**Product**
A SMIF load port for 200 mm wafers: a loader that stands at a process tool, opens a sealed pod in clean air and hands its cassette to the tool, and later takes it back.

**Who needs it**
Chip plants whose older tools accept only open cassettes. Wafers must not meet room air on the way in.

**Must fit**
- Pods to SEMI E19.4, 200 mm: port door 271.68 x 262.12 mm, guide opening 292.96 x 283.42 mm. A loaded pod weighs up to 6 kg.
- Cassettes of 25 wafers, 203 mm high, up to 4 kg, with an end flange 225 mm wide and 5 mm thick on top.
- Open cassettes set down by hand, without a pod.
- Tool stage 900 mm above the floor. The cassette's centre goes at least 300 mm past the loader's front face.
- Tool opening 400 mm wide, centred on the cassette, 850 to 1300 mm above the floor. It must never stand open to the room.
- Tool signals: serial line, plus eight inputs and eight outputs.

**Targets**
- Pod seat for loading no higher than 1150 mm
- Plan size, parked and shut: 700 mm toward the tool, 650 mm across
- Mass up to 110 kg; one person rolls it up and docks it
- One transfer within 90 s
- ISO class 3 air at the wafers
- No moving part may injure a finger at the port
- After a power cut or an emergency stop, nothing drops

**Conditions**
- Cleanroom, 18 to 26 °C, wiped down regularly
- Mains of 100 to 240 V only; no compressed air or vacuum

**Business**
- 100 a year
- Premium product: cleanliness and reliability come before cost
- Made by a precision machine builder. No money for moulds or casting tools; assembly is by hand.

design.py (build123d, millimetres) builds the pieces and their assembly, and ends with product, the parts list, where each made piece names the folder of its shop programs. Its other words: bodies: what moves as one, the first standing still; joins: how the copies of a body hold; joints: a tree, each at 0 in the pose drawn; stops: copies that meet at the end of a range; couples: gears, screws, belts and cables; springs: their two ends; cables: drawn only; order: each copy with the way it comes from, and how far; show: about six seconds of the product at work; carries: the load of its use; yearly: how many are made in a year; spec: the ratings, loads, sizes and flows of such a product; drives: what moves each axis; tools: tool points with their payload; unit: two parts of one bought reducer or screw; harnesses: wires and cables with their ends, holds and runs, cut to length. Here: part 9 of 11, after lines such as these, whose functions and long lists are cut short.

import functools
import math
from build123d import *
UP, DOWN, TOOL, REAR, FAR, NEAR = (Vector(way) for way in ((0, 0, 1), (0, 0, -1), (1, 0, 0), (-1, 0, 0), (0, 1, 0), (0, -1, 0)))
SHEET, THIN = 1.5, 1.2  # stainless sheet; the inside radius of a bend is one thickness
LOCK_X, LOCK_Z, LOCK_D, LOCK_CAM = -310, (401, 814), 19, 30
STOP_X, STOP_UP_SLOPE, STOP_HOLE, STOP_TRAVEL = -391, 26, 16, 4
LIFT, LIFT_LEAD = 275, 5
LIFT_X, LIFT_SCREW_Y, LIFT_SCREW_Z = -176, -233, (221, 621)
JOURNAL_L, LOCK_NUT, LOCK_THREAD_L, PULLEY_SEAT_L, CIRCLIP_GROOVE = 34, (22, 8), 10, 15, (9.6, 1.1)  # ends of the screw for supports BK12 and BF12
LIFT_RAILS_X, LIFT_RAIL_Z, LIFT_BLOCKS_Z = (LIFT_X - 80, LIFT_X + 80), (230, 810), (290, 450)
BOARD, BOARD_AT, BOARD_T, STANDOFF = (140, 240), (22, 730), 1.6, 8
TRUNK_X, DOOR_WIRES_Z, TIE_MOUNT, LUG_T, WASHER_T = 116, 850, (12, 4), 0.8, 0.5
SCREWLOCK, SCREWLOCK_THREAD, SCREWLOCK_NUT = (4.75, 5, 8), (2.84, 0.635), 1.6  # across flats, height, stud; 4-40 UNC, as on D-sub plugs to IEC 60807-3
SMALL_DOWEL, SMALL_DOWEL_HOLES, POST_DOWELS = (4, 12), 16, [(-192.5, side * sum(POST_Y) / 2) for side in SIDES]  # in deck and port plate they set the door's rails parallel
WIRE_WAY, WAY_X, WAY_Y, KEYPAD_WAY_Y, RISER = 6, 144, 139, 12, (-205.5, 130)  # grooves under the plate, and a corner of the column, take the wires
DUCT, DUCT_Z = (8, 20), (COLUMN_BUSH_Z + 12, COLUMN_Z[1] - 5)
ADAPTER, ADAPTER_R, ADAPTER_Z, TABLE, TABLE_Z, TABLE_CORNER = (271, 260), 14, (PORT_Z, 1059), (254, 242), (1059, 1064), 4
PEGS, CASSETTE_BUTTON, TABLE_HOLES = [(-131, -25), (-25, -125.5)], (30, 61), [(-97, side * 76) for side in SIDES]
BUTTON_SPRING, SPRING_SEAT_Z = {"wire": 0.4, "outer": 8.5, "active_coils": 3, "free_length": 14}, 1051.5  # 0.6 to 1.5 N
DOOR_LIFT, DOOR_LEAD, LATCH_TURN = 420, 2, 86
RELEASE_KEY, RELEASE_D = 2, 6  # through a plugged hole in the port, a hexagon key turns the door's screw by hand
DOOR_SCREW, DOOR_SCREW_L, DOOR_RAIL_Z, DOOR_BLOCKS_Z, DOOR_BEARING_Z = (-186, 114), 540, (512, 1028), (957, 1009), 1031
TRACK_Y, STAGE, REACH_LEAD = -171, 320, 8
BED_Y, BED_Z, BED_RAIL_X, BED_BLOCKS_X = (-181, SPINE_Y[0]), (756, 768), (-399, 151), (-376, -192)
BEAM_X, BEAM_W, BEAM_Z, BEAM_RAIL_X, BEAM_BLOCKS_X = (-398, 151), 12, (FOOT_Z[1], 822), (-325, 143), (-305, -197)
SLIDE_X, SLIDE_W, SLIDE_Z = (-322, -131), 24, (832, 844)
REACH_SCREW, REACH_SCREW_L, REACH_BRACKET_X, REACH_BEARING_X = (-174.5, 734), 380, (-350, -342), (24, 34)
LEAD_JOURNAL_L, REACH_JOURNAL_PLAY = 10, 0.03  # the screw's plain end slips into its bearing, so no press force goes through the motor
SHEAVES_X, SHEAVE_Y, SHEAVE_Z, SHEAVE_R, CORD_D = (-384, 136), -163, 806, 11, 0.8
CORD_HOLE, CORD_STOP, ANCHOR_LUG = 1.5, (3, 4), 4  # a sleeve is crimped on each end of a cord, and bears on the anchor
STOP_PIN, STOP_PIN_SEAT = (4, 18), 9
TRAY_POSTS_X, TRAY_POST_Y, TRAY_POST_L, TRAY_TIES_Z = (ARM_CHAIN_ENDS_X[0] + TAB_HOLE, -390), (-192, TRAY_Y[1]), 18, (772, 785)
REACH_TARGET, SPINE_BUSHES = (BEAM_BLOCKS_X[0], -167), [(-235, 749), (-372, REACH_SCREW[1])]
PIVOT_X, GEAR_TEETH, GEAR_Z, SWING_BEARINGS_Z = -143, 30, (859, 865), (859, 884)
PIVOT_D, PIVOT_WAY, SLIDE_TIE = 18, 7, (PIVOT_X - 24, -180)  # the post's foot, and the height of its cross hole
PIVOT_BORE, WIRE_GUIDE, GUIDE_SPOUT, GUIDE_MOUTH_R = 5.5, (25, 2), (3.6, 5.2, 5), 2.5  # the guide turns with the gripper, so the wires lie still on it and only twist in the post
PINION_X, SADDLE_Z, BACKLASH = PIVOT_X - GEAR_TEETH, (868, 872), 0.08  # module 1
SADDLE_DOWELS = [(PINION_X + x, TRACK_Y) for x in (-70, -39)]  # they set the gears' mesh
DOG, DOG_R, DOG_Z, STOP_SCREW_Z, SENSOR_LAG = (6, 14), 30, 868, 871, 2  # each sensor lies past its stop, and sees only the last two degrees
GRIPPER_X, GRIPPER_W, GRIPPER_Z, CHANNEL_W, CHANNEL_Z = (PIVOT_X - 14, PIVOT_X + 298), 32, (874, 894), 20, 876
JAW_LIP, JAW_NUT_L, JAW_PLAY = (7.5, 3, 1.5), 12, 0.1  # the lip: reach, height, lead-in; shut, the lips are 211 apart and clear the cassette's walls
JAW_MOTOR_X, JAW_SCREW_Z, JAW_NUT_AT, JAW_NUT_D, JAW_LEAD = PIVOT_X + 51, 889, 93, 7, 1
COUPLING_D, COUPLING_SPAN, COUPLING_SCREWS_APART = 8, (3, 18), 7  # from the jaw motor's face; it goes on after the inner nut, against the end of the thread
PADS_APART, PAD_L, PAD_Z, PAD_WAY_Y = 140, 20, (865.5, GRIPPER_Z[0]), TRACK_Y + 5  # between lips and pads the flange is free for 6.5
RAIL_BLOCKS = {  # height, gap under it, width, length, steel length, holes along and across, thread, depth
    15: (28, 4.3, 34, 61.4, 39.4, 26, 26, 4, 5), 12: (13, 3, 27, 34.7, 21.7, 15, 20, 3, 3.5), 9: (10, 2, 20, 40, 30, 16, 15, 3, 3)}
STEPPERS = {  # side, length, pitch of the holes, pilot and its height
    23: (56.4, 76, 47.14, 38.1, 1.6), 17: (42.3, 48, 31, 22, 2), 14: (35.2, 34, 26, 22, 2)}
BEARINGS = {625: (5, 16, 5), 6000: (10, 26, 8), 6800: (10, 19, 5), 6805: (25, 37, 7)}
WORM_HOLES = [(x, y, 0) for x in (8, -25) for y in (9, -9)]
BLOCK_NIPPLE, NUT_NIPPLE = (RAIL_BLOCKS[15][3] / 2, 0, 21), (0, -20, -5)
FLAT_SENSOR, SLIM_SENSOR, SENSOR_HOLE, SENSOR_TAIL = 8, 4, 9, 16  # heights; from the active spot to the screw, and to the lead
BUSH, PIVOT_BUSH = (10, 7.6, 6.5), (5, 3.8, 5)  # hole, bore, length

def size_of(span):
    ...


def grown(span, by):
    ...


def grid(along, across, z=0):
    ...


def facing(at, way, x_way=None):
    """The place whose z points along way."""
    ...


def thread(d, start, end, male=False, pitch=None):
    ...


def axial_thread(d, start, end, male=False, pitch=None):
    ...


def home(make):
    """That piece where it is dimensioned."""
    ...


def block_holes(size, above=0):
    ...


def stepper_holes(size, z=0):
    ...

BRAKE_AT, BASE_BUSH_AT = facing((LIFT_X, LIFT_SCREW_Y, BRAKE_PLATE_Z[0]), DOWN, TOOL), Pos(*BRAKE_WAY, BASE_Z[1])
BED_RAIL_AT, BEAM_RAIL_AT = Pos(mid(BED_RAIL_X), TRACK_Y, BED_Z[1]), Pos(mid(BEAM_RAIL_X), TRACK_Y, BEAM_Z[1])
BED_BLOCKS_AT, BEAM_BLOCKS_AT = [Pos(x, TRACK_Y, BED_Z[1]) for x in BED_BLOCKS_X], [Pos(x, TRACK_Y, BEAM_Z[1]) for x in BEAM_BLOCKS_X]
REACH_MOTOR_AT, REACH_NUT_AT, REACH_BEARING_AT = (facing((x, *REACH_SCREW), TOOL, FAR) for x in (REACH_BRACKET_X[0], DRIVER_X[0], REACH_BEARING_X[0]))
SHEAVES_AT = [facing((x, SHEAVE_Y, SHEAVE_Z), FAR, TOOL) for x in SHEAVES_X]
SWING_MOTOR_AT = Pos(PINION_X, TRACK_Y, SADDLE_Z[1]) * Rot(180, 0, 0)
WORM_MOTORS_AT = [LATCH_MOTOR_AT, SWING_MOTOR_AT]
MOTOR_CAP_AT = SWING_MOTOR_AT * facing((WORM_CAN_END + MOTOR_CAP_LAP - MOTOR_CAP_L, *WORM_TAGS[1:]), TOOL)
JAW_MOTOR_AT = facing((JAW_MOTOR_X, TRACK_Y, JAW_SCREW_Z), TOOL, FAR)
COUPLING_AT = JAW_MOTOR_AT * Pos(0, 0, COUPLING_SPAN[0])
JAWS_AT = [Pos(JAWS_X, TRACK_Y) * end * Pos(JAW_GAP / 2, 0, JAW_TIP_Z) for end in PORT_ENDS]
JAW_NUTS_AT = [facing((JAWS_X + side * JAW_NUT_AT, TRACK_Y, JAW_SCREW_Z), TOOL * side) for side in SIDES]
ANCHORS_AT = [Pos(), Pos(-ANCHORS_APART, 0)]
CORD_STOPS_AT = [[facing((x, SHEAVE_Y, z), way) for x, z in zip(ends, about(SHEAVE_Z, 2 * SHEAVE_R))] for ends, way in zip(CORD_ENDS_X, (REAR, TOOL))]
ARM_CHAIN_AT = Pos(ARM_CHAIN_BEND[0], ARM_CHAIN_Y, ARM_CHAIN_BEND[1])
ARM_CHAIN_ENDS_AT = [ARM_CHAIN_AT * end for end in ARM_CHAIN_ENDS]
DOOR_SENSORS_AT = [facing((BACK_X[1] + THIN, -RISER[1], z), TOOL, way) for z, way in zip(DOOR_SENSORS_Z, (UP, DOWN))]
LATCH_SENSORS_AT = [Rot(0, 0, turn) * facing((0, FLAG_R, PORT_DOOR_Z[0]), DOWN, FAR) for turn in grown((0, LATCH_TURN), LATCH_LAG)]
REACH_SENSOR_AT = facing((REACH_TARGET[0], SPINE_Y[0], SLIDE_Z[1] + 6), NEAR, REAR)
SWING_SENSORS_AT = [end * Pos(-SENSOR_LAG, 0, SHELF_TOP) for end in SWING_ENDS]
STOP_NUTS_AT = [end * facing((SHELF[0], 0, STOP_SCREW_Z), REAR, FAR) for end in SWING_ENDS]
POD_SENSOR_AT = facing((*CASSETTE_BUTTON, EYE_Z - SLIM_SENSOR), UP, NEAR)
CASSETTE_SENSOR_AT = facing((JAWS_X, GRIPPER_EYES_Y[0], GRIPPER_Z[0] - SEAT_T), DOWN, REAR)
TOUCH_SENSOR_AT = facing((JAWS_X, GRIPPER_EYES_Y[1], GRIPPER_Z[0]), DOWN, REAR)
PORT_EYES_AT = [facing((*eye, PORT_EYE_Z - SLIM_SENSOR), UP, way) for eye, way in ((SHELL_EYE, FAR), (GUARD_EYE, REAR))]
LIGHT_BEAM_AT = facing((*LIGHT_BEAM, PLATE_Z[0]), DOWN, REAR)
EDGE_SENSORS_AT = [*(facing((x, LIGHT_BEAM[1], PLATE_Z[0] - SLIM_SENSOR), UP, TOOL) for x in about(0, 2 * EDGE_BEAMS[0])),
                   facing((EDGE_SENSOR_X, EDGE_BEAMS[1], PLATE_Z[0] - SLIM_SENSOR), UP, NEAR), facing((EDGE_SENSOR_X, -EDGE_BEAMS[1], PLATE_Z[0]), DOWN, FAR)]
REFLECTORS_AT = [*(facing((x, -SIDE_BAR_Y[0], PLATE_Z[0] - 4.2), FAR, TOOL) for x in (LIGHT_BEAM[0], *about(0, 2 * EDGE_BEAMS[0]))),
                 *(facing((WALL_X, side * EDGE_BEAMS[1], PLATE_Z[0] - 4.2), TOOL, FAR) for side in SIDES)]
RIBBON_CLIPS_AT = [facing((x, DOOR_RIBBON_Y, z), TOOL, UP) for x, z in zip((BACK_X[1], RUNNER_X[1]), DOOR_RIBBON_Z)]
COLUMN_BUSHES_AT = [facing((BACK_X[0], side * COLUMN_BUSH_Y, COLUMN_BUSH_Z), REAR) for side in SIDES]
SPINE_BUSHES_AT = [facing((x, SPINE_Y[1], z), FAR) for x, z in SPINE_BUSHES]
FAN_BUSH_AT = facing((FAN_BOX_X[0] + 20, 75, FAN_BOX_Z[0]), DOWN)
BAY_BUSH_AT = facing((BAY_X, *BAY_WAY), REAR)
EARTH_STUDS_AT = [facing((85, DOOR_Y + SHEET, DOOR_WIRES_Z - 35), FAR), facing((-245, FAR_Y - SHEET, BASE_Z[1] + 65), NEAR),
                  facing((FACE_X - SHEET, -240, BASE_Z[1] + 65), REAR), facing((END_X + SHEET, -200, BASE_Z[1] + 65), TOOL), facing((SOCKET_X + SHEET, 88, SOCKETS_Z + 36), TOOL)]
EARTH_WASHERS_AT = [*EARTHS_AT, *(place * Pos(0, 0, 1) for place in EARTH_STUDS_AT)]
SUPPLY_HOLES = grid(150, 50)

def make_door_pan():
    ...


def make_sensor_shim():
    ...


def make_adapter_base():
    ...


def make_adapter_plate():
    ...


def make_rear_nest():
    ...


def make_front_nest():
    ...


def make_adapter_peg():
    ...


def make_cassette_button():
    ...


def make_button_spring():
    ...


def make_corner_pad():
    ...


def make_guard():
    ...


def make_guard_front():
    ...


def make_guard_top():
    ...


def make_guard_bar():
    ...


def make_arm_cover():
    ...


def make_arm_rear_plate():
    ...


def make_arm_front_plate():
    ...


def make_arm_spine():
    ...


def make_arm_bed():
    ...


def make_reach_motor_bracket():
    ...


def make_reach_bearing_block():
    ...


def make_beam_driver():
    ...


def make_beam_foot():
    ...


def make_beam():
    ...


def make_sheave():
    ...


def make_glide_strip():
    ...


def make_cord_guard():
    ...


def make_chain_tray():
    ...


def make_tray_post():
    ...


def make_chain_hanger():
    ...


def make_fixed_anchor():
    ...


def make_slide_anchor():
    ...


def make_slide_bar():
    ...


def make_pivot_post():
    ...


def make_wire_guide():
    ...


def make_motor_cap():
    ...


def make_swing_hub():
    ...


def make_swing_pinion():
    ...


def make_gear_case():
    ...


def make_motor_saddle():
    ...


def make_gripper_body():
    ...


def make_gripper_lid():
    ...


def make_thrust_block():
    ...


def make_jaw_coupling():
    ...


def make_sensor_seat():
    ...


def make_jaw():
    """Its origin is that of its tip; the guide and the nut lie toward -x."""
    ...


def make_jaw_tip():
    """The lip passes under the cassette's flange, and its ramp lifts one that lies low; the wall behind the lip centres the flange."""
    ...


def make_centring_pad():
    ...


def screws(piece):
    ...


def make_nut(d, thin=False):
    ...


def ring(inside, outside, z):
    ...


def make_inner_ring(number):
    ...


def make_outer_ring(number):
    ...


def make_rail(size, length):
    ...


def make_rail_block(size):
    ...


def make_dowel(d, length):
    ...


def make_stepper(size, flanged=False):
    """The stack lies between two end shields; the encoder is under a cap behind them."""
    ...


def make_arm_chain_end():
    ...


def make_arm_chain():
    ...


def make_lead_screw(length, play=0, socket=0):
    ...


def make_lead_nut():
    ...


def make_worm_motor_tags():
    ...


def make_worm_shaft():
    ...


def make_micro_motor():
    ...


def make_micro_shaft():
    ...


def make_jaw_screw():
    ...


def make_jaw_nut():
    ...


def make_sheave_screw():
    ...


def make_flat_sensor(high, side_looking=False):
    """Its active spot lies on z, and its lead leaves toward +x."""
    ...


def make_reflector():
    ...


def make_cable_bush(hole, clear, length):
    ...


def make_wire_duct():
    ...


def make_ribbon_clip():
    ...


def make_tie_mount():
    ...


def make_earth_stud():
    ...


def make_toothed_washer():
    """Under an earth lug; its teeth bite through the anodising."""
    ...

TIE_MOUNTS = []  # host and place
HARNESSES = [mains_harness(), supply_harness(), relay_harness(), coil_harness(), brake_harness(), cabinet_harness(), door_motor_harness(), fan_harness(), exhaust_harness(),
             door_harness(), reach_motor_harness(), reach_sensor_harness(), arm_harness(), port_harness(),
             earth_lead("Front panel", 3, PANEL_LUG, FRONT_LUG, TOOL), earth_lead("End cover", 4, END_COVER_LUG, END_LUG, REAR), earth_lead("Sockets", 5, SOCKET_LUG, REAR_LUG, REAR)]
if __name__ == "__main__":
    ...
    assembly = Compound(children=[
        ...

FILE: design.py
        *[place * make_worm_motor_tags() for place in WORM_MOTORS_AT],  # Worm motor tags
        *[place * make_worm_shaft() for place in WORM_MOTORS_AT],  # Worm motor shaft
        home(make_door_pan),  # Door pan-1

        home(make_adapter_base),  # Adapter base-1
        home(make_adapter_plate),  # Adapter plate-1
        home(make_rear_nest),  # Rear nest-1
        home(make_front_nest),  # Front nest-1
        *[Pos(x, y, ADAPTER_Z[1]) * make_adapter_peg() for x, y in PEGS],  # Adapter peg
        Pos(*CASSETTE_BUTTON, TABLE_Z[1]) * make_cassette_button(),  # Cassette button-1
        Pos(*CASSETTE_BUTTON, SPRING_SEAT_Z) * make_button_spring(),  # Button spring-1
        *[Pos(corner) * Rot(0, 0, turn) * make_corner_pad() for corner, turn in zip(grid(*TABLE, TABLE_Z[1]), (0, -90, 90, 180))],  # Corner pad
        home(make_guard),  # Guard-1
        home(make_guard_front),  # Guard front-1
        home(make_guard_top),  # Guard top-1
        home(make_guard_bar),  # Guard bar-1

        home(make_arm_spine),  # Arm spine-1
        home(make_arm_bed),  # Arm bed-1
        home(make_arm_rear_plate),  # Arm rear plate-1
        home(make_arm_front_plate),  # Arm front plate-1
        home(make_arm_cover),  # Arm cover-1
        BED_RAIL_AT * make_rail(12, size_of(BED_RAIL_X)),  # Bed rail-1
        *[place * make_rail_block(12) for place in BED_BLOCKS_AT],  # Bed block
        home(make_reach_motor_bracket),  # Reach motor bracket-1
        home(make_reach_bearing_block),  # Reach bearing block-1
        REACH_MOTOR_AT * make_stepper(14),  # Reach motor-1
        REACH_MOTOR_AT * make_lead_screw(REACH_SCREW_L, REACH_JOURNAL_PLAY),  # Reach screw-1
        REACH_NUT_AT * make_lead_nut(),  # Reach nut-1
        home(make_beam_driver),  # Beam driver-1
        home(make_beam_foot),  # Beam foot-1
        home(make_beam),  # Beam-1
        BEAM_RAIL_AT * make_rail(9, size_of(BEAM_RAIL_X)),  # Beam rail-1
        *[place * make_rail_block(9) for place in BEAM_BLOCKS_AT],  # Beam block
        *[Pos(x, TRACK_Y, BEAM_Z[1] - STOP_PIN_SEAT) * make_dowel(*STOP_PIN) for x in grown(BEAM_RAIL_X, 2)],  # Stop pin
        *[place * make_sheave() for place in SHEAVES_AT],  # Sheave
        *[place * make_sheave_screw() for place in SHEAVES_AT],  # Sheave screw
        *[place * home(make_fixed_anchor) for place in ANCHORS_AT],  # Fixed anchor
        *[place * ring(CORD_D, CORD_STOP[0], (0, CORD_STOP[1])) for ends in CORD_STOPS_AT for place in ends],  # Cord stop
        ARM_CHAIN_AT * make_arm_chain(),  # Arm chain-1
        ARM_CHAIN_ENDS_AT[1] * make_arm_chain_end(),  # Arm chain end-1
        home(make_glide_strip),  # Glide strip-1
        home(make_cord_guard),  # Cord guard-1
        home(make_chain_tray),  # Chain tray-1

        *[Pos(x - TRAY_POSTS_X[0], 0) * home(make_tray_post) for x in TRAY_POSTS_X],  # Tray post
        home(make_chain_hanger),  # Chain hanger-1
        home(make_slide_anchor),  # Slide anchor-1
        home(make_slide_bar),  # Slide bar-1
        Pos(PIVOT_X, TRACK_Y, SLIDE_Z[1]) * make_pivot_post(),  # Pivot post-1
        *[Pos(PIVOT_X, TRACK_Y, z) * make_inner_ring(6800) for z in SWING_BEARINGS_Z],  # Swing bearing inner
        *[Pos(PIVOT_X, TRACK_Y, z) * make_outer_ring(6800) for z in SWING_BEARINGS_Z],  # Swing bearing outer
        Pos(PIVOT_X, TRACK_Y, SWING_BEARINGS_Z[0]) * ring(10.1, 12, (BEARINGS[6800][2], size_of(SWING_BEARINGS_Z))),  # Bearing spacer-1
        Pos(PIVOT_X, TRACK_Y, GEAR_Z[0]) * make_swing_hub(),  # Swing hub-1
        home(make_motor_saddle),  # Motor saddle-1
        *[Pos(x, y, SLIDE_Z[1] - SMALL_DOWEL[1] / 2) * make_dowel(*SMALL_DOWEL) for x, y in SADDLE_DOWELS],  # Saddle dowel
        MOTOR_CAP_AT * make_motor_cap(),  # Motor cap-1
        home(make_gear_case),  # Gear case-1
        *[place * make_nut(3) for place in STOP_NUTS_AT],  # Stop nut
        Pos(PIVOT_X + DOG_R, TRACK_Y, DOG_Z) * make_dowel(*DOG),  # Swing dog-1
        SWING_MOTOR_AT * Pos(0, 0, SADDLE_Z[1] - GEAR_Z[1]) * make_swing_pinion(),  # Swing pinion-1
        home(make_gripper_body),  # Gripper body-1
        home(make_gripper_lid),  # Gripper lid-1
        Pos(PIVOT_X, TRACK_Y, GRIPPER_Z[1] - WIRE_GUIDE[1]) * make_wire_guide(),  # Wire guide-1
        home(make_thrust_block),  # Thrust block-1
        CASSETTE_SENSOR_AT * make_sensor_seat(),  # Sensor seat-1
        *[Pos(x, 0) * home(make_centring_pad) for x in (0, PADS_APART)],  # Centring pad
        JAW_MOTOR_AT * make_micro_motor(),  # Jaw motor-1
        JAW_MOTOR_AT * make_micro_shaft(),  # Jaw motor shaft-1
        JAW_MOTOR_AT * make_jaw_screw(),  # Jaw screw-1
        COUPLING_AT * make_jaw_coupling(),  # Jaw coupling-1
        *[place * make_jaw_nut() for place in JAW_NUTS_AT],  # Jaw nut
        *[place * make_jaw() for place in JAWS_AT],  # Jaw
        *[place * make_jaw_tip() for place in JAWS_AT],  # Jaw tip
        *[place * make_flat_sensor(FLAT_SENSOR) for place in (*DOOR_SENSORS_AT, *LATCH_SENSORS_AT, REACH_SENSOR_AT, *SWING_SENSORS_AT)],  # End sensor
        *[place * make_sensor_shim() for place in DOOR_SENSORS_AT],  # Sensor shim
        *[place * make_flat_sensor(SLIM_SENSOR) for place in (POD_SENSOR_AT, CASSETTE_SENSOR_AT, TOUCH_SENSOR_AT, *PORT_EYES_AT)],  # Presence sensor
        LIGHT_BEAM_AT * make_flat_sensor(SLIM_SENSOR, side_looking=True),  # Protrusion sensor-1
        *[place * make_flat_sensor(SLIM_SENSOR, side_looking=True) for place in EDGE_SENSORS_AT],  # Edge sensor
        *[place * make_reflector() for place in REFLECTORS_AT],  # Reflector
        Pos(*REACH_TARGET, SLIDE_Z[1] - 4.5) * make_dowel(4, 12),  # Target pin-1
        *[place * make_cable_bush(*BUSH) for place in (*COLUMN_BUSHES_AT, *SPINE_BUSHES_AT, FAN_BUSH_AT, BASE_BUSH_AT, BAY_BUSH_AT)],  # Cable bush
        facing((PIVOT_X, TRACK_Y - PIVOT_D / 2, SLIDE_Z[1] + PIVOT_WAY), NEAR) * make_cable_bush(*PIVOT_BUSH),  # Pivot bush-1
        *[place * make_tie_mount() for _, place in TIE_MOUNTS],  # Tie mount
        *[place * make_earth_stud() for place in EARTH_STUDS_AT],  # Earth stud
        *[place * make_toothed_washer() for place in EARTH_WASHERS_AT],  # Earth lock washer
        *[place * Pos(0, 0, 1 + WASHER_T + LUG_T) * make_nut(4) for place in EARTH_STUDS_AT],  # Earth nut
        *[place * make_ribbon_clip() for place in RIBBON_CLIPS_AT],  # Ribbon clip
        Pos(RISER[0], RISER[1] - size_of(DUCT) / 2, DUCT_Z[0]) * make_wire_duct(),  # Wire duct-1

        *screws("Button screw M3x6"),  # Button screw M3x6
        *screws("Button screw M3x8"),  # Button screw M3x8
        *screws("Button screw M3x10"),  # Button screw M3x10
        *screws("Button screw M4x6"),  # Button screw M4x6
        *screws("Button screw M4x8"),  # Button screw M4x8
        *screws("Button screw M4x12"),  # Button screw M4x12
        *screws("Button screw M5x10"),  # Button screw M5x10
        *screws("Button screw M5x20"),  # Button screw M5x20
        *screws("Button screw M6x10"),  # Button screw M6x10
        *screws("Cap screw M3x8"),  # Cap screw M3x8
        *screws("Cap screw M3x10"),  # Cap screw M3x10
        *screws("Cap screw M3x12"),  # Cap screw M3x12
        *screws("Cap screw M3x16"),  # Cap screw M3x16
        *screws("Cap screw M3x20"),  # Cap screw M3x20
        *screws("Cap screw M3x25"),  # Cap screw M3x25
        *screws("Cap screw M3x30"),  # Cap screw M3x30
        *screws("Cap screw M3x40"),  # Cap screw M3x40
        *screws("Cap screw M4x12"),  # Cap screw M4x12
        *screws("Cap screw M4x16"),  # Cap screw M4x16
        *screws("Cap screw M4x20"),  # Cap screw M4x20
        *screws("Cap screw M4x25"),  # Cap screw M4x25
        *screws("Cap screw M4x30"),  # Cap screw M4x30
        *screws("Cap screw M4x45"),  # Cap screw M4x45
        *screws("Cap screw M5x10"),  # Cap screw M5x10
        *screws("Cap screw M5x20"),  # Cap screw M5x20
        *screws("Cap screw M5x40"),  # Cap screw M5x40
        *screws("Cap screw M6x20"),  # Cap screw M6x20
        *screws("Cap screw M6x25"),  # Cap screw M6x25
        *screws("Cap screw M6x45"),  # Cap screw M6x45
        *screws("Flush screw M3x6"),  # Flush screw M3x6
        *screws("Flush screw M3x8"),  # Flush screw M3x8
        *screws("Flush screw M3x12"),  # Flush screw M3x12
        *screws("Flush screw M3x10"),  # Flush screw M3x10
        *screws("Flush screw M4x8"),  # Flush screw M4x8
        *screws("Flush screw M4x12"),  # Flush screw M4x12
        *screws("Flush screw M4x20"),  # Flush screw M4x20
        *screws("Flush screw M5x12"),  # Flush screw M5x12
        *screws("Flush screw M5x16"),  # Flush screw M5x16
        *screws("Flush screw M5x25"),  # Flush screw M5x25
        *screws("Flush screw M6x20"),  # Flush screw M6x20
        *screws("Flush screw M6x25"),  # Flush screw M6x25
        *screws("Set screw M3x3"),  # Set screw M3x3
        *screws("Set screw M3x12"),  # Set screw M3x12
        *screws("Set screw M4x4"),  # Set screw M4x4
        *screws("Set screw M4x6"),  # Set screw M4x6
        *screws("Set screw M5x8"),  # Set screw M5x8
    ])


def made(material, finish, names, **more):
    return {name: {"folder": name.lower().replace(" ", "_"), "material": material, "finish": finish, **more} for name in names.split(", ")}


def bought(what, material, finish, grams, *threads):
    return {"bought": what, "material": material, "finish": finish, "grams": grams, **({"threads": list(threads)} if threads else {})}


def tapped(d, deep, holes):
    return [thread(d, hole, (hole[0], hole[1], hole[2] + deep)) for hole in holes]


def guide(name, size, span, rail_grams, block_grams):
    what = f"profile rail and carriage {'miniature ' * (size < 15)}{size}, {'long' if size == 9 else 'standard'}, {size_of(span)} long"
    return {f"{name} rail": bought(what, "bearing steel", "ground steel", rail_grams),
            f"{name} block": bought(what, "bearing steel", "ground steel", block_grams, *tapped(RAIL_BLOCKS[size][7], -RAIL_BLOCKS[size][8], block_holes(size)))}


def screw_drive(name, size, lead, length, grams, more=""):
    what = f"lead screw stepper motor {size} x {STEPPERS[size][1]} with encoder, 24 V, Tr8 x {lead}, {length} long{more}"
    return {f"{name} motor": bought(what, "laminated steel", "black paint", grams, *tapped(3, -5, stepper_holes(size))),
            f"{name} screw": bought(what, "stainless steel 303", "bright steel", round(0.33 * length), axial_thread(8, 3, length - LEAD_JOURNAL_L, True, lead)),
            f"{name} nut": bought(what, "brass", "brass", 14, axial_thread(8, -3.5, 11.5, pitch=lead))}


ALUMINIUM, STAINLESS, ACETAL = "aluminium 6061-T6", "stainless steel 304", "acetal (POM)"
BRUSHED, BLACK = "brushed stainless steel", "black anodised"
BALL_SCREW = "ball screw and nut 16 x 5, thread 400 long, 13.5 kN"
LIFT_STEPPER = "NEMA stepper motor 23, 56 x 76, D shaft 8, 1.9 N m, with encoder"
BRAKE = "spring-applied brake 1 N m, 24 V, bore 8, 56 x 29, with varistor"
WORM_MOTOR = "worm gear motor 24 V 10 rpm, 1 N m, 46 x 32, shaft 6 mm"
SLOW_MICRO, FAST_MICRO = (f"micro metal gear motor N20, 12 V, {rpm} rpm, with capped Hall encoder" for rpm in (30, 200))
JAW_SCREW = "lead screw 4 x 1, right and left hand, with flatted journal 2.5, thrust collar and two knurled flange nuts"
FIXED_SUPPORT, FREE_SUPPORT = (f"{kind}, block 60 x 43, axis 25 high" for kind in ("fixed screw support BK12", "free screw support BF12"))
LOCK = "quarter-turn cam lock 19 x 18, square insert 7"
STOP_BUTTON = "emergency stop button 16 mm, 24 mm head, twist release, 2 NC"
KEY_SWITCH = "key switch 15.4 x 15.4 for boards, round cap, with LED"
HANDLE_BAIL = "bail of a folding handle 120, with grip"
FOOT = "levelling foot M10 x 50, base 40"
POWER_SUPPLY = "enclosed power supply 24 V 200 W, 8.8 A, 215 x 115 x 30, with terminal cover"
AIR_FILTER = "ULPA filter U15, 170 x 340 x 55, flanged, 70 m3/h at 120 Pa"
AIR_FAN = "fan 120 x 38 with brushless motor, 24 V 12.5 W, 5000 rpm, 190 Pa, with speed signal"
SMALL_FAN = "fan 60 x 25 with brushless motor, 24 V 2.4 W, 5000 rpm, 65 Pa, with speed signal"
LIGHT_SENSOR = "retro-reflective photoelectric sensor 8 x 4 x 20, side-looking, 400 mm, PNP, 24 V, with solder terminals"

PIECES = {
    **made(ALUMINIUM, "aluminium", "Base plate, Near sill, Far sill, Front sill, Axle block, Joint strip, Corner cap"),
    **made(ALUMINIUM, "aluminium", "Bulkhead, Gusset, Carriage plate, Carriage shoe, Nut bracket, Cheek, Lift motor plate, Chain post, Chain carrier"),
    **made(ALUMINIUM, "aluminium", "Deck, Far post, Near post, Corner post, Back plate, Cross bar, Slot block, Hood bracket, Far upright, Near upright"),
    **made("aluminium 6063-T6", "aluminium", "Side trim, End trim"),
    **made(ALUMINIUM, "aluminium", "Door carriage, Latch plate, Arm spine, Arm bed, Arm rear plate, Arm front plate"),
    **made(ALUMINIUM, "aluminium", "Reach motor bracket, Reach bearing block, Beam driver, Beam foot, Fixed anchor, Slide anchor, Motor saddle, Gear case, Tray post, Chain hanger"),
    **made(ALUMINIUM, BLACK, "Port plate, Far side bar, Near side bar, Front bar, Hold down block, Keypad housing, Adapter plate, Rear nest, Front nest, Guard bar"),
    **made(ALUMINIUM, BLACK, "Port door, Far door arm, Near door arm, Door tie, Slide bar, Gripper body"),
    **made("aluminium 5052-H32", BLACK, "Port cover, Door pan"),
    **made("aluminium 5052-H32", "aluminium", "Base grille, Partition, Bay wall, Gear bracket, Switch plate, Latch angle, Sensor seat"),
    **made(STAINLESS, BRUSHED, "Side plinth, Front plinth, Near docking bracket, Far docking bracket, Upright tube, Hinge post"),
    **made(STAINLESS, BRUSHED, "Front panel, Panel lug, Panel tab, End cover, Cover stay, Cover hook, Rear cover, Socket panel, Service door, Magnet tab, Handle block"),
    **made(STAINLESS, BRUSHED, "Skirt, Liner, Centre panel, Wall strip, Foot strip, Side strip, Threshold, Lower baffle, Upper baffle, Fan box, Shield frame, Hold down blade, Arm cover, Chain tray, Gripper lid, Beam, Sensor shim, Tie shim"),
    **made("stainless steel 303", "stainless steel", "Docking pin, Guide post, Registration pin, Latch pin, Latch hub, Pivot post, Swing hub, Jaw coupling"),
    **made(STAINLESS, "stainless steel", "Brake plate, Button spring"),
    **made("acrylic", "clear", "Hood wall, Hood top"),  # a static-dissipative grade
    **made("PET", "clear", "Guard, Guard front, Guard top"),  # the glycol-modified sheet that bends hot
    **made("PC ESD", "clear", "Shield"),
    **made(ACETAL, "black plastic", "Lift buffer, Adapter base, Cassette button, Sheave, Glide strip, Cord guard, Wire guide, Motor cap"),
    **made("brass C360", "brass", "Swing pinion"),
    **made("PEEK", "#c9b691 plastic", "Adapter peg, Jaw, Jaw tip, Centring pad, Thrust block"),
    **made("ABS", "black plastic", "Reader cover, Antenna seat"),
    **made("PET", "white plastic", "Corner pad"),
    **made("foam", "black rubber", "Fan gasket"),  # closed-cell EPDM
    **made("FR4", "green plastic", "Controller board, Chamber board, Keypad board"),
    **guide("Lift", 15, LIFT_RAIL_Z, 840, 180), **guide("Door", 12, DOOR_RAIL_Z, 335, 34), **guide("Bed", 12, BED_RAIL_X, 358, 34), **guide("Beam", 9, BEAM_RAIL_X, 178, 26),
    **screw_drive("Door", 17, DOOR_LEAD, DOOR_SCREW_L, 364, f", with a hexagon socket {RELEASE_KEY} in its end"), **screw_drive("Reach", 14, REACH_LEAD, REACH_SCREW_L, 180),
    "Wheel": bought("solid wheel 80 x 32, bore 12, plain bearing, nylon, 150 kg", "PA6", "#efe6c4 plastic", 170),
    "Axle bolt": bought("wheel axle bolt 12 x 41, M10, hexagon head", STAINLESS, "stainless steel", 62, axial_thread(10, -18, 0, True)),
    "Levelling foot": bought(FOOT, "PA6", "black plastic", 14),
    "Foot stud": bought(FOOT, STAINLESS, "stainless steel", 40, axial_thread(10, 19, 69, True)),
    "Foot nut": {"bought": "ISO4032 M10"},
    "Docking bolt": {"bought": "ISO4017 M8x25"},
    "Docking nut": {"bought": "ISO4032 M8"},
    "Socket nut": {"bought": "ISO4032 M3"},
    "Screwlock": bought("female screwlock 4-40 UNC for D-sub sockets, hexagon 4.75 x 5, stud 8", "brass", "nickel", 1,
                        axial_thread(SCREWLOCK_THREAD[0], -SCREWLOCK[2], 0, True, SCREWLOCK_THREAD[1]), axial_thread(SCREWLOCK_THREAD[0], SCREWLOCK[1], 1, pitch=SCREWLOCK_THREAD[1])),
    "Screwlock nut": bought("small hexagon nut 4-40 UNC, 4.75 x 1.6", "brass", "nickel", 0.18, axial_thread(SCREWLOCK_THREAD[0], 0, SCREWLOCK_NUT, pitch=SCREWLOCK_THREAD[1])),
    "Guide strip": bought("self-adhesive wear strip 15 x 5, UHMW polyethylene, cut to 330", "UHMWPE", "black plastic", 23),
    "Mounting nut": {"bought": "ISO4032 M4"},
    "Hood washer": {"bought": "ISO7089 M4"},
    "Buffer washer": bought("large washer DIN 9021, 6.4 x 18 x 1.6", STAINLESS, "stainless steel", 2.8),
    "Tube plug": bought("tube plug for 18 x 1.5", "LDPE", "black plastic", 2),
    "Hinge pin": bought("weld-on hinge 7 x 50, pin half", STAINLESS, "stainless steel", 9),
    "Hinge socket": bought("weld-on hinge 7 x 50, socket half", STAINLESS, "stainless steel", 6),
    "Lock housing": bought(LOCK, "zinc", "chrome", 26, axial_thread(LOCK_D, -18, 0, True, 1)),
    "Lock insert": bought(LOCK, "zinc", "chrome", 15, axial_thread(5, -24.8, -13)),
    "Lock nut": bought("panel nut M19 x 1", "brass", "nickel", 9, axial_thread(LOCK_D, -SHEET - 5, -SHEET, pitch=1)),
    "Lock cam": bought("tongue 30 with lead-in ramps for a quarter-turn lock", "steel", "zinc steel", 14),
    "Key": bought("cabinet key, square 7", "PA6-GF30", "black plastic", 6),
    "Key loop": bought("nylon strap ring 5 x 1.2", "PA6", "#f1ead2 plastic", 1),
    "Emergency stop": bought(STOP_BUTTON, "PA6", "yellow plastic", 11, axial_thread(STOP_HOLE, -12, 0, True, 1)),
    "Emergency stop head": bought(STOP_BUTTON, "PA6", "red plastic", 3.5),
    "Emergency stop nut": bought("ring nut M16 x 1", "PA6", "black plastic", 1.5, axial_thread(STOP_HOLE, -SHEET - 4, -SHEET, pitch=1)),
    "Round level": bought("round spirit level 24 x 7", "brass", "chrome", 12),
    "Hole plug": bought("snap-in hole plug 19", "PA6", "black plastic", 1.1),
    "Release plug": bought("silicone pull plug for a 6 mm hole, head 11", "silicone", "black rubber", 0.5),
    "Handle lug": bought("lug of a folding handle, M5", "brass", "chrome", 25, axial_thread(5, 0, 7.5)),
    "Handle pin": {"bought": "ISO2338 3x14"},
    "Handle bail": bought(HANDLE_BAIL, "steel", "chrome", 88),
    "Handle grip": bought(HANDLE_BAIL, "PVC", "black plastic", 6),
    "Lift screw": bought(BALL_SCREW, "bearing steel", "bright steel", 640, axial_thread(16, 0, size_of(LIFT_SCREW_Z), True, LIFT_LEAD),
                         axial_thread(12, -JOURNAL_L - LOCK_THREAD_L, 2 - JOURNAL_L, True, 1)),
    "Lift nut": bought(BALL_SCREW, "bearing steel", "grey steel", 220, axial_thread(16, -10, 40, pitch=LIFT_LEAD), thread(6, NUT_NIPPLE, Vector(NUT_NIPPLE) + FAR * 7.5)),
    "Fixed support": bought(FIXED_SUPPORT, "steel", "blackened steel", 361),
    "Fixed support ring": bought(FIXED_SUPPORT, "bearing steel", "ground steel", 39),
    "Bearing lock nut": bought("precision lock nut M12 x 1, 22 x 8, radial screws", "steel", "blackened steel", 14, axial_thread(12, 0, LOCK_NUT[1], pitch=1)),
    "Circlip": {**bought("shaft circlip DIN 471 10 x 1, groove 9.6 x 1.1", "spring steel", "blackened steel", 0.43), "flexible": True},
    "Nut nipple": bought("grease nipple M6, straight, for a ball nut", "steel", "zinc steel", 3.1, axial_thread(6, -5.5, 0, True)),
    "Block nipple": bought("grease nipple M4, straight, for a rail block", "steel", "zinc steel", 1, axial_thread(4, -3.6, 0, True)),
    "Dowel": {"bought": "ISO2338 6x20"},
    "Door buffer": bought("self-adhesive rubber foot 19 x 9.6", "rubber PU", "black rubber", 2.2),
    "Free support": bought(FREE_SUPPORT, "steel", "blackened steel", 258),
    "Screw pulley": bought("timing pulley HTD 3M, 40 teeth, 9 mm belt, bore 10", "aluminium", "aluminium", 46, thread(5, (0, 14, 16.5), (0, 5, 16.5))),
    "Motor pulley": bought("timing pulley HTD 3M, 24 teeth, 9 mm belt, bore 8", "aluminium", "aluminium", 14, thread(4, (0, 8, 16.5), (0, 4, 16.5))),
    "Lift belt": {**bought("timing belt round-tooth 3 mm, 9 wide, endless, 300 long, 100 teeth", "rubber", "black rubber", 5.9), "flexible": True},
    "Lift motor": bought(LIFT_STEPPER, "laminated steel", "black paint", 1100),
    "Lift brake": bought(BRAKE, "mild steel S235", "zinc steel", 254),
    "Brake armature": bought(BRAKE, "mild steel S235", "grey steel", 51),
    "Brake rotor": bought(BRAKE, "steel hub, aluminium disc with linings", "blackened steel", 25),
    "Brake key": bought("parallel key DIN6885 A 2 x 2 x 8, steel C45", "steel C45", "bright steel", 0.24),
    "Lift motor shaft": bought(LIFT_STEPPER, "stainless steel 303", "ground steel", 10),
    "Motor spacer": bought("aluminium spacer 12 x 5.3 x 25", "aluminium", "aluminium", 6),
    "Drag chain": bought("drag chain 15 x 30 inside, R 38, 17 links, with the fixed end bracket", "PA6-GF30", "black plastic", 129),
    "Drag chain end": bought("snap-on end bracket for a drag chain 15 x 30", "PA6-GF30", "black plastic", 9),
    "Arm chain": bought("cleanroom drag chain 5 x 5 inside, R 10, 55 links, with the fixed end bracket", "PA6", "black plastic", 21),
    "Arm chain end": bought("snap-on end bracket for a drag chain 5 x 5", "PA6", "black plastic", 0.5),
    "Lift sensor": bought("inductive sensor M8 x 50, flush, 1.5 mm, PNP break contact, 24 V, plug M8", "brass", "nickel", 12, axial_thread(8, 0, -35, True, 1)),
    "Sensor nut": {"bought": "ISO4035 M8x1"},
    "Door interlock": bought("coded magnetic safety switch 26 x 36 x 13, 2 NC, 24 V, with lead", "PA6-GF30", "red plastic", 20),
    "Interlock magnet": bought("coded magnet 26 x 36 x 13", "PA6-GF30", "red plastic", 20),
    "Terminal cover": bought(POWER_SUPPLY, "PC", "clear", 4),
    "Power supply": bought(POWER_SUPPLY, "aluminium", "aluminium", 660, *tapped(4, 4, SUPPLY_HOLES)),
    "Board standoff": bought("hexagon standoff M3 x 8, male and female", "brass", "nickel", 1.6, axial_thread(3, -3, 0, True), axial_thread(3, STANDOFF, STANDOFF - 6)),
    "DIN rail": bought("top-hat rail 35 x 7.5, 180 long", "steel", "zinc steel", 62),
    "Rail end clip": bought("screwless end clip for a 35 mm rail", "PA6", "grey plastic", 6),
    "Circuit breaker": bought("miniature circuit breaker C4, two poles, clips on a rail", "PA6", "light grey plastic", 220),
    "Safety relay": bought("safety relay 24 V, clips on a rail", "PA6", "yellow plastic", 193),
    "Contactor": bought("miniature contactor 9 A, coil 24 V, clips on a rail", "PA6", "grey plastic", 200),
    "Terminal": bought("feed-through terminal 2.5 mm2 with plug-in bridge, clips on a rail", "PA6", "grey plastic", 7),
    "Earth terminal": bought("protective earth terminal 2.5 mm2, green and yellow, clips on a rail and bonds to it", "PA6", "green plastic", 10),
    "Mains inlet": bought("IEC C14 inlet with switch, fuse and filter, 250 V 4 A", "PA6", "black plastic", 65),
    "Parallel socket": bought("D-sub 25 panel socket", "steel", "nickel", 14),
    "Serial socket": bought("D-sub 9 panel socket", "steel", "nickel", 7),
    "Filter": bought(AIR_FILTER, "aluminium", "aluminium", 620),
    "Filter pack": bought(AIR_FILTER, "glass fibre paper", "#e6e3c8 paint", 200),
    "Filter guard": bought(AIR_FILTER, "steel", "#f2f0e0 paint", 90),
    "Fan": bought(AIR_FAN, "PBT-GF30", "black plastic", 210),
    "Fan rotor": bought(AIR_FAN, "PBT-GF30", "black plastic", 90),
    "Exhaust fan": bought(SMALL_FAN, "PBT-GF30", "black plastic", 48),
    "Exhaust fan rotor": bought(SMALL_FAN, "PBT-GF30", "black plastic", 17),
    "Toggle latch": bought("toggle latch 60 x 18, strip bail, stainless", STAINLESS, "stainless steel", 14),
    "Latch catch": bought("angled catch plate 18 for a toggle latch", STAINLESS, "stainless steel", 3),
    "Hold down motor": bought(SLOW_MICRO, "steel", "nickel", 10.5),
    "Hold down shaft": bought(SLOW_MICRO, "steel", "ground steel", 1.5),
    "Jaw motor": bought(FAST_MICRO, "steel", "nickel", 10.5),
    "Jaw motor shaft": bought(FAST_MICRO, "steel", "ground steel", 1.5),
    "Worm gearbox": bought(WORM_MOTOR, "zinc alloy", "zinc alloy", 95, *tapped(3, -5, WORM_HOLES)),
    "Worm motor": bought(WORM_MOTOR, "nickel steel", "nickel", 52),
    "Worm motor tags": bought(WORM_MOTOR, "brass", "brass", 0.22),
    "Worm motor shaft": bought(WORM_MOTOR, "steel", "ground steel", 8.6),
    "Jaw screw": bought(JAW_SCREW, "stainless steel 303", "bright steel", 21, axial_thread(4, COUPLING_SPAN[1], 52, True, JAW_LEAD), axial_thread(4, 187, 222, True, JAW_LEAD)),
    "Jaw nut": bought(JAW_SCREW, "brass", "brass", 3, axial_thread(4, -JAW_NUT_L / 2, JAW_NUT_L / 2 + 1, pitch=JAW_LEAD)),
    "Key switch": bought(KEY_SWITCH, "PA6", "black plastic", 2),
    "Key cap": bought(KEY_SWITCH, "ABS", "dark grey plastic", 0.5),
    **{f"{colour} lamp": bought(KEY_SWITCH, "epoxy", f"{colour.lower()} plastic", 0.1) for colour in ("Green", "Yellow", "Red")},
    **{f"{use} bearing {side}": {"bought": f"BEARING {number}"} for use, number in (("Screw", 625), ("Support", 6000), ("Swing", 6800), ("Latch", 6805)) for side in ("inner", "outer")},
    "Post dowel": {"bought": "ISO2338 4x12"},
    "Saddle dowel": {"bought": "ISO2338 4x12"},
    "Stop pin": {"bought": "ISO2338 4x18"},
    "Sheave screw": bought("low-head shoulder screw 5 x 4, M4", STAINLESS, "stainless steel", 2, axial_thread(4, -10, -2, True)),
    "Fan box stud": bought("low-head shoulder screw 5 x 3.2, M4", STAINLESS, "stainless steel", 1.6, axial_thread(4, -4, 0, True)),
    "Latch spacer": bought("aluminium spacer 6 x 3.2 x 18", "aluminium", "aluminium", 1),
    "Bearing spacer": bought("stainless spacer sleeve 12 x 10.1 x 20", STAINLESS, "stainless steel", 5.2),
    "Target pin": {"bought": "ISO2338 4x12"},
    "Swing dog": {"bought": "ISO2338 6x14"},
    "Stop nut": {"bought": "ISO4032 M3"},
    "Cord stop": bought("crimped stop sleeve 3 x 4 for 0.8 mm wire rope", "copper", "nickel", 0.23),
    "End sensor": bought("inductive sensor 8 x 8 x 20, 2.5 mm, PNP make contact, 24 V, with lead", "PBT-GF30", "black plastic", 3),
    "Presence sensor": bought("convergent photoelectric sensor 8 x 4 x 20, 2.5 to 8 mm, PNP, 24 V, die-cast case with a countersunk hole, with solder terminals", "zinc", "chrome", 3),
    "Protrusion sensor": bought(LIGHT_SENSOR, "PC", "dark grey plastic", 1.5),
    "Edge sensor": bought(LIGHT_SENSOR, "PC", "dark grey plastic", 1.5),
    "Reflector": bought("self-adhesive reflector foil 16 x 8", "acrylic", "white plastic", 0.08),
    "Door seal": bought("hollow O-ring 311 x 3, wall 0.4, vented, post-cured, 40 Shore A", "silicone", "grey rubber", 3.7),
    "Tag antenna": bought("potted flat ferrite antenna 36 x 10 x 2, 134.2 kHz, 422 uH, with leads", "ferrite and epoxy", "black plastic", 2.6),
    "Cable bush": bought("push-in nylon bush for a 10 mm hole, bore 7.6", "PA6", "black plastic", 0.35),
    "Pivot bush": bought("push-in nylon cable bush for a 5 mm hole, bore 3.8", "PA6", "black plastic", 0.06),
    "Ribbon clip": bought("self-adhesive flat cable clip 12 x 14", "PA6", "light grey plastic", 0.5),
    "Wire duct": bought("self-adhesive mini trunking 8 x 8, cut to 438", "PVC", "white plastic", 14),
    "Tie mount": bought("self-adhesive cable tie mount 12 x 12", "PA6", "white plastic", 0.3),
    "Earth stud": bought("weld-on earth stud M4 x 8, flange 12", STAINLESS, "stainless steel", 1.6, axial_thread(4, 1, 8, True)),
    "Earth lock washer": bought("toothed lock washer DIN 6797 A 4.3", "spring steel", "zinc steel", 0.11),
    "Earth nut": {"bought": "ISO4032 M4"},
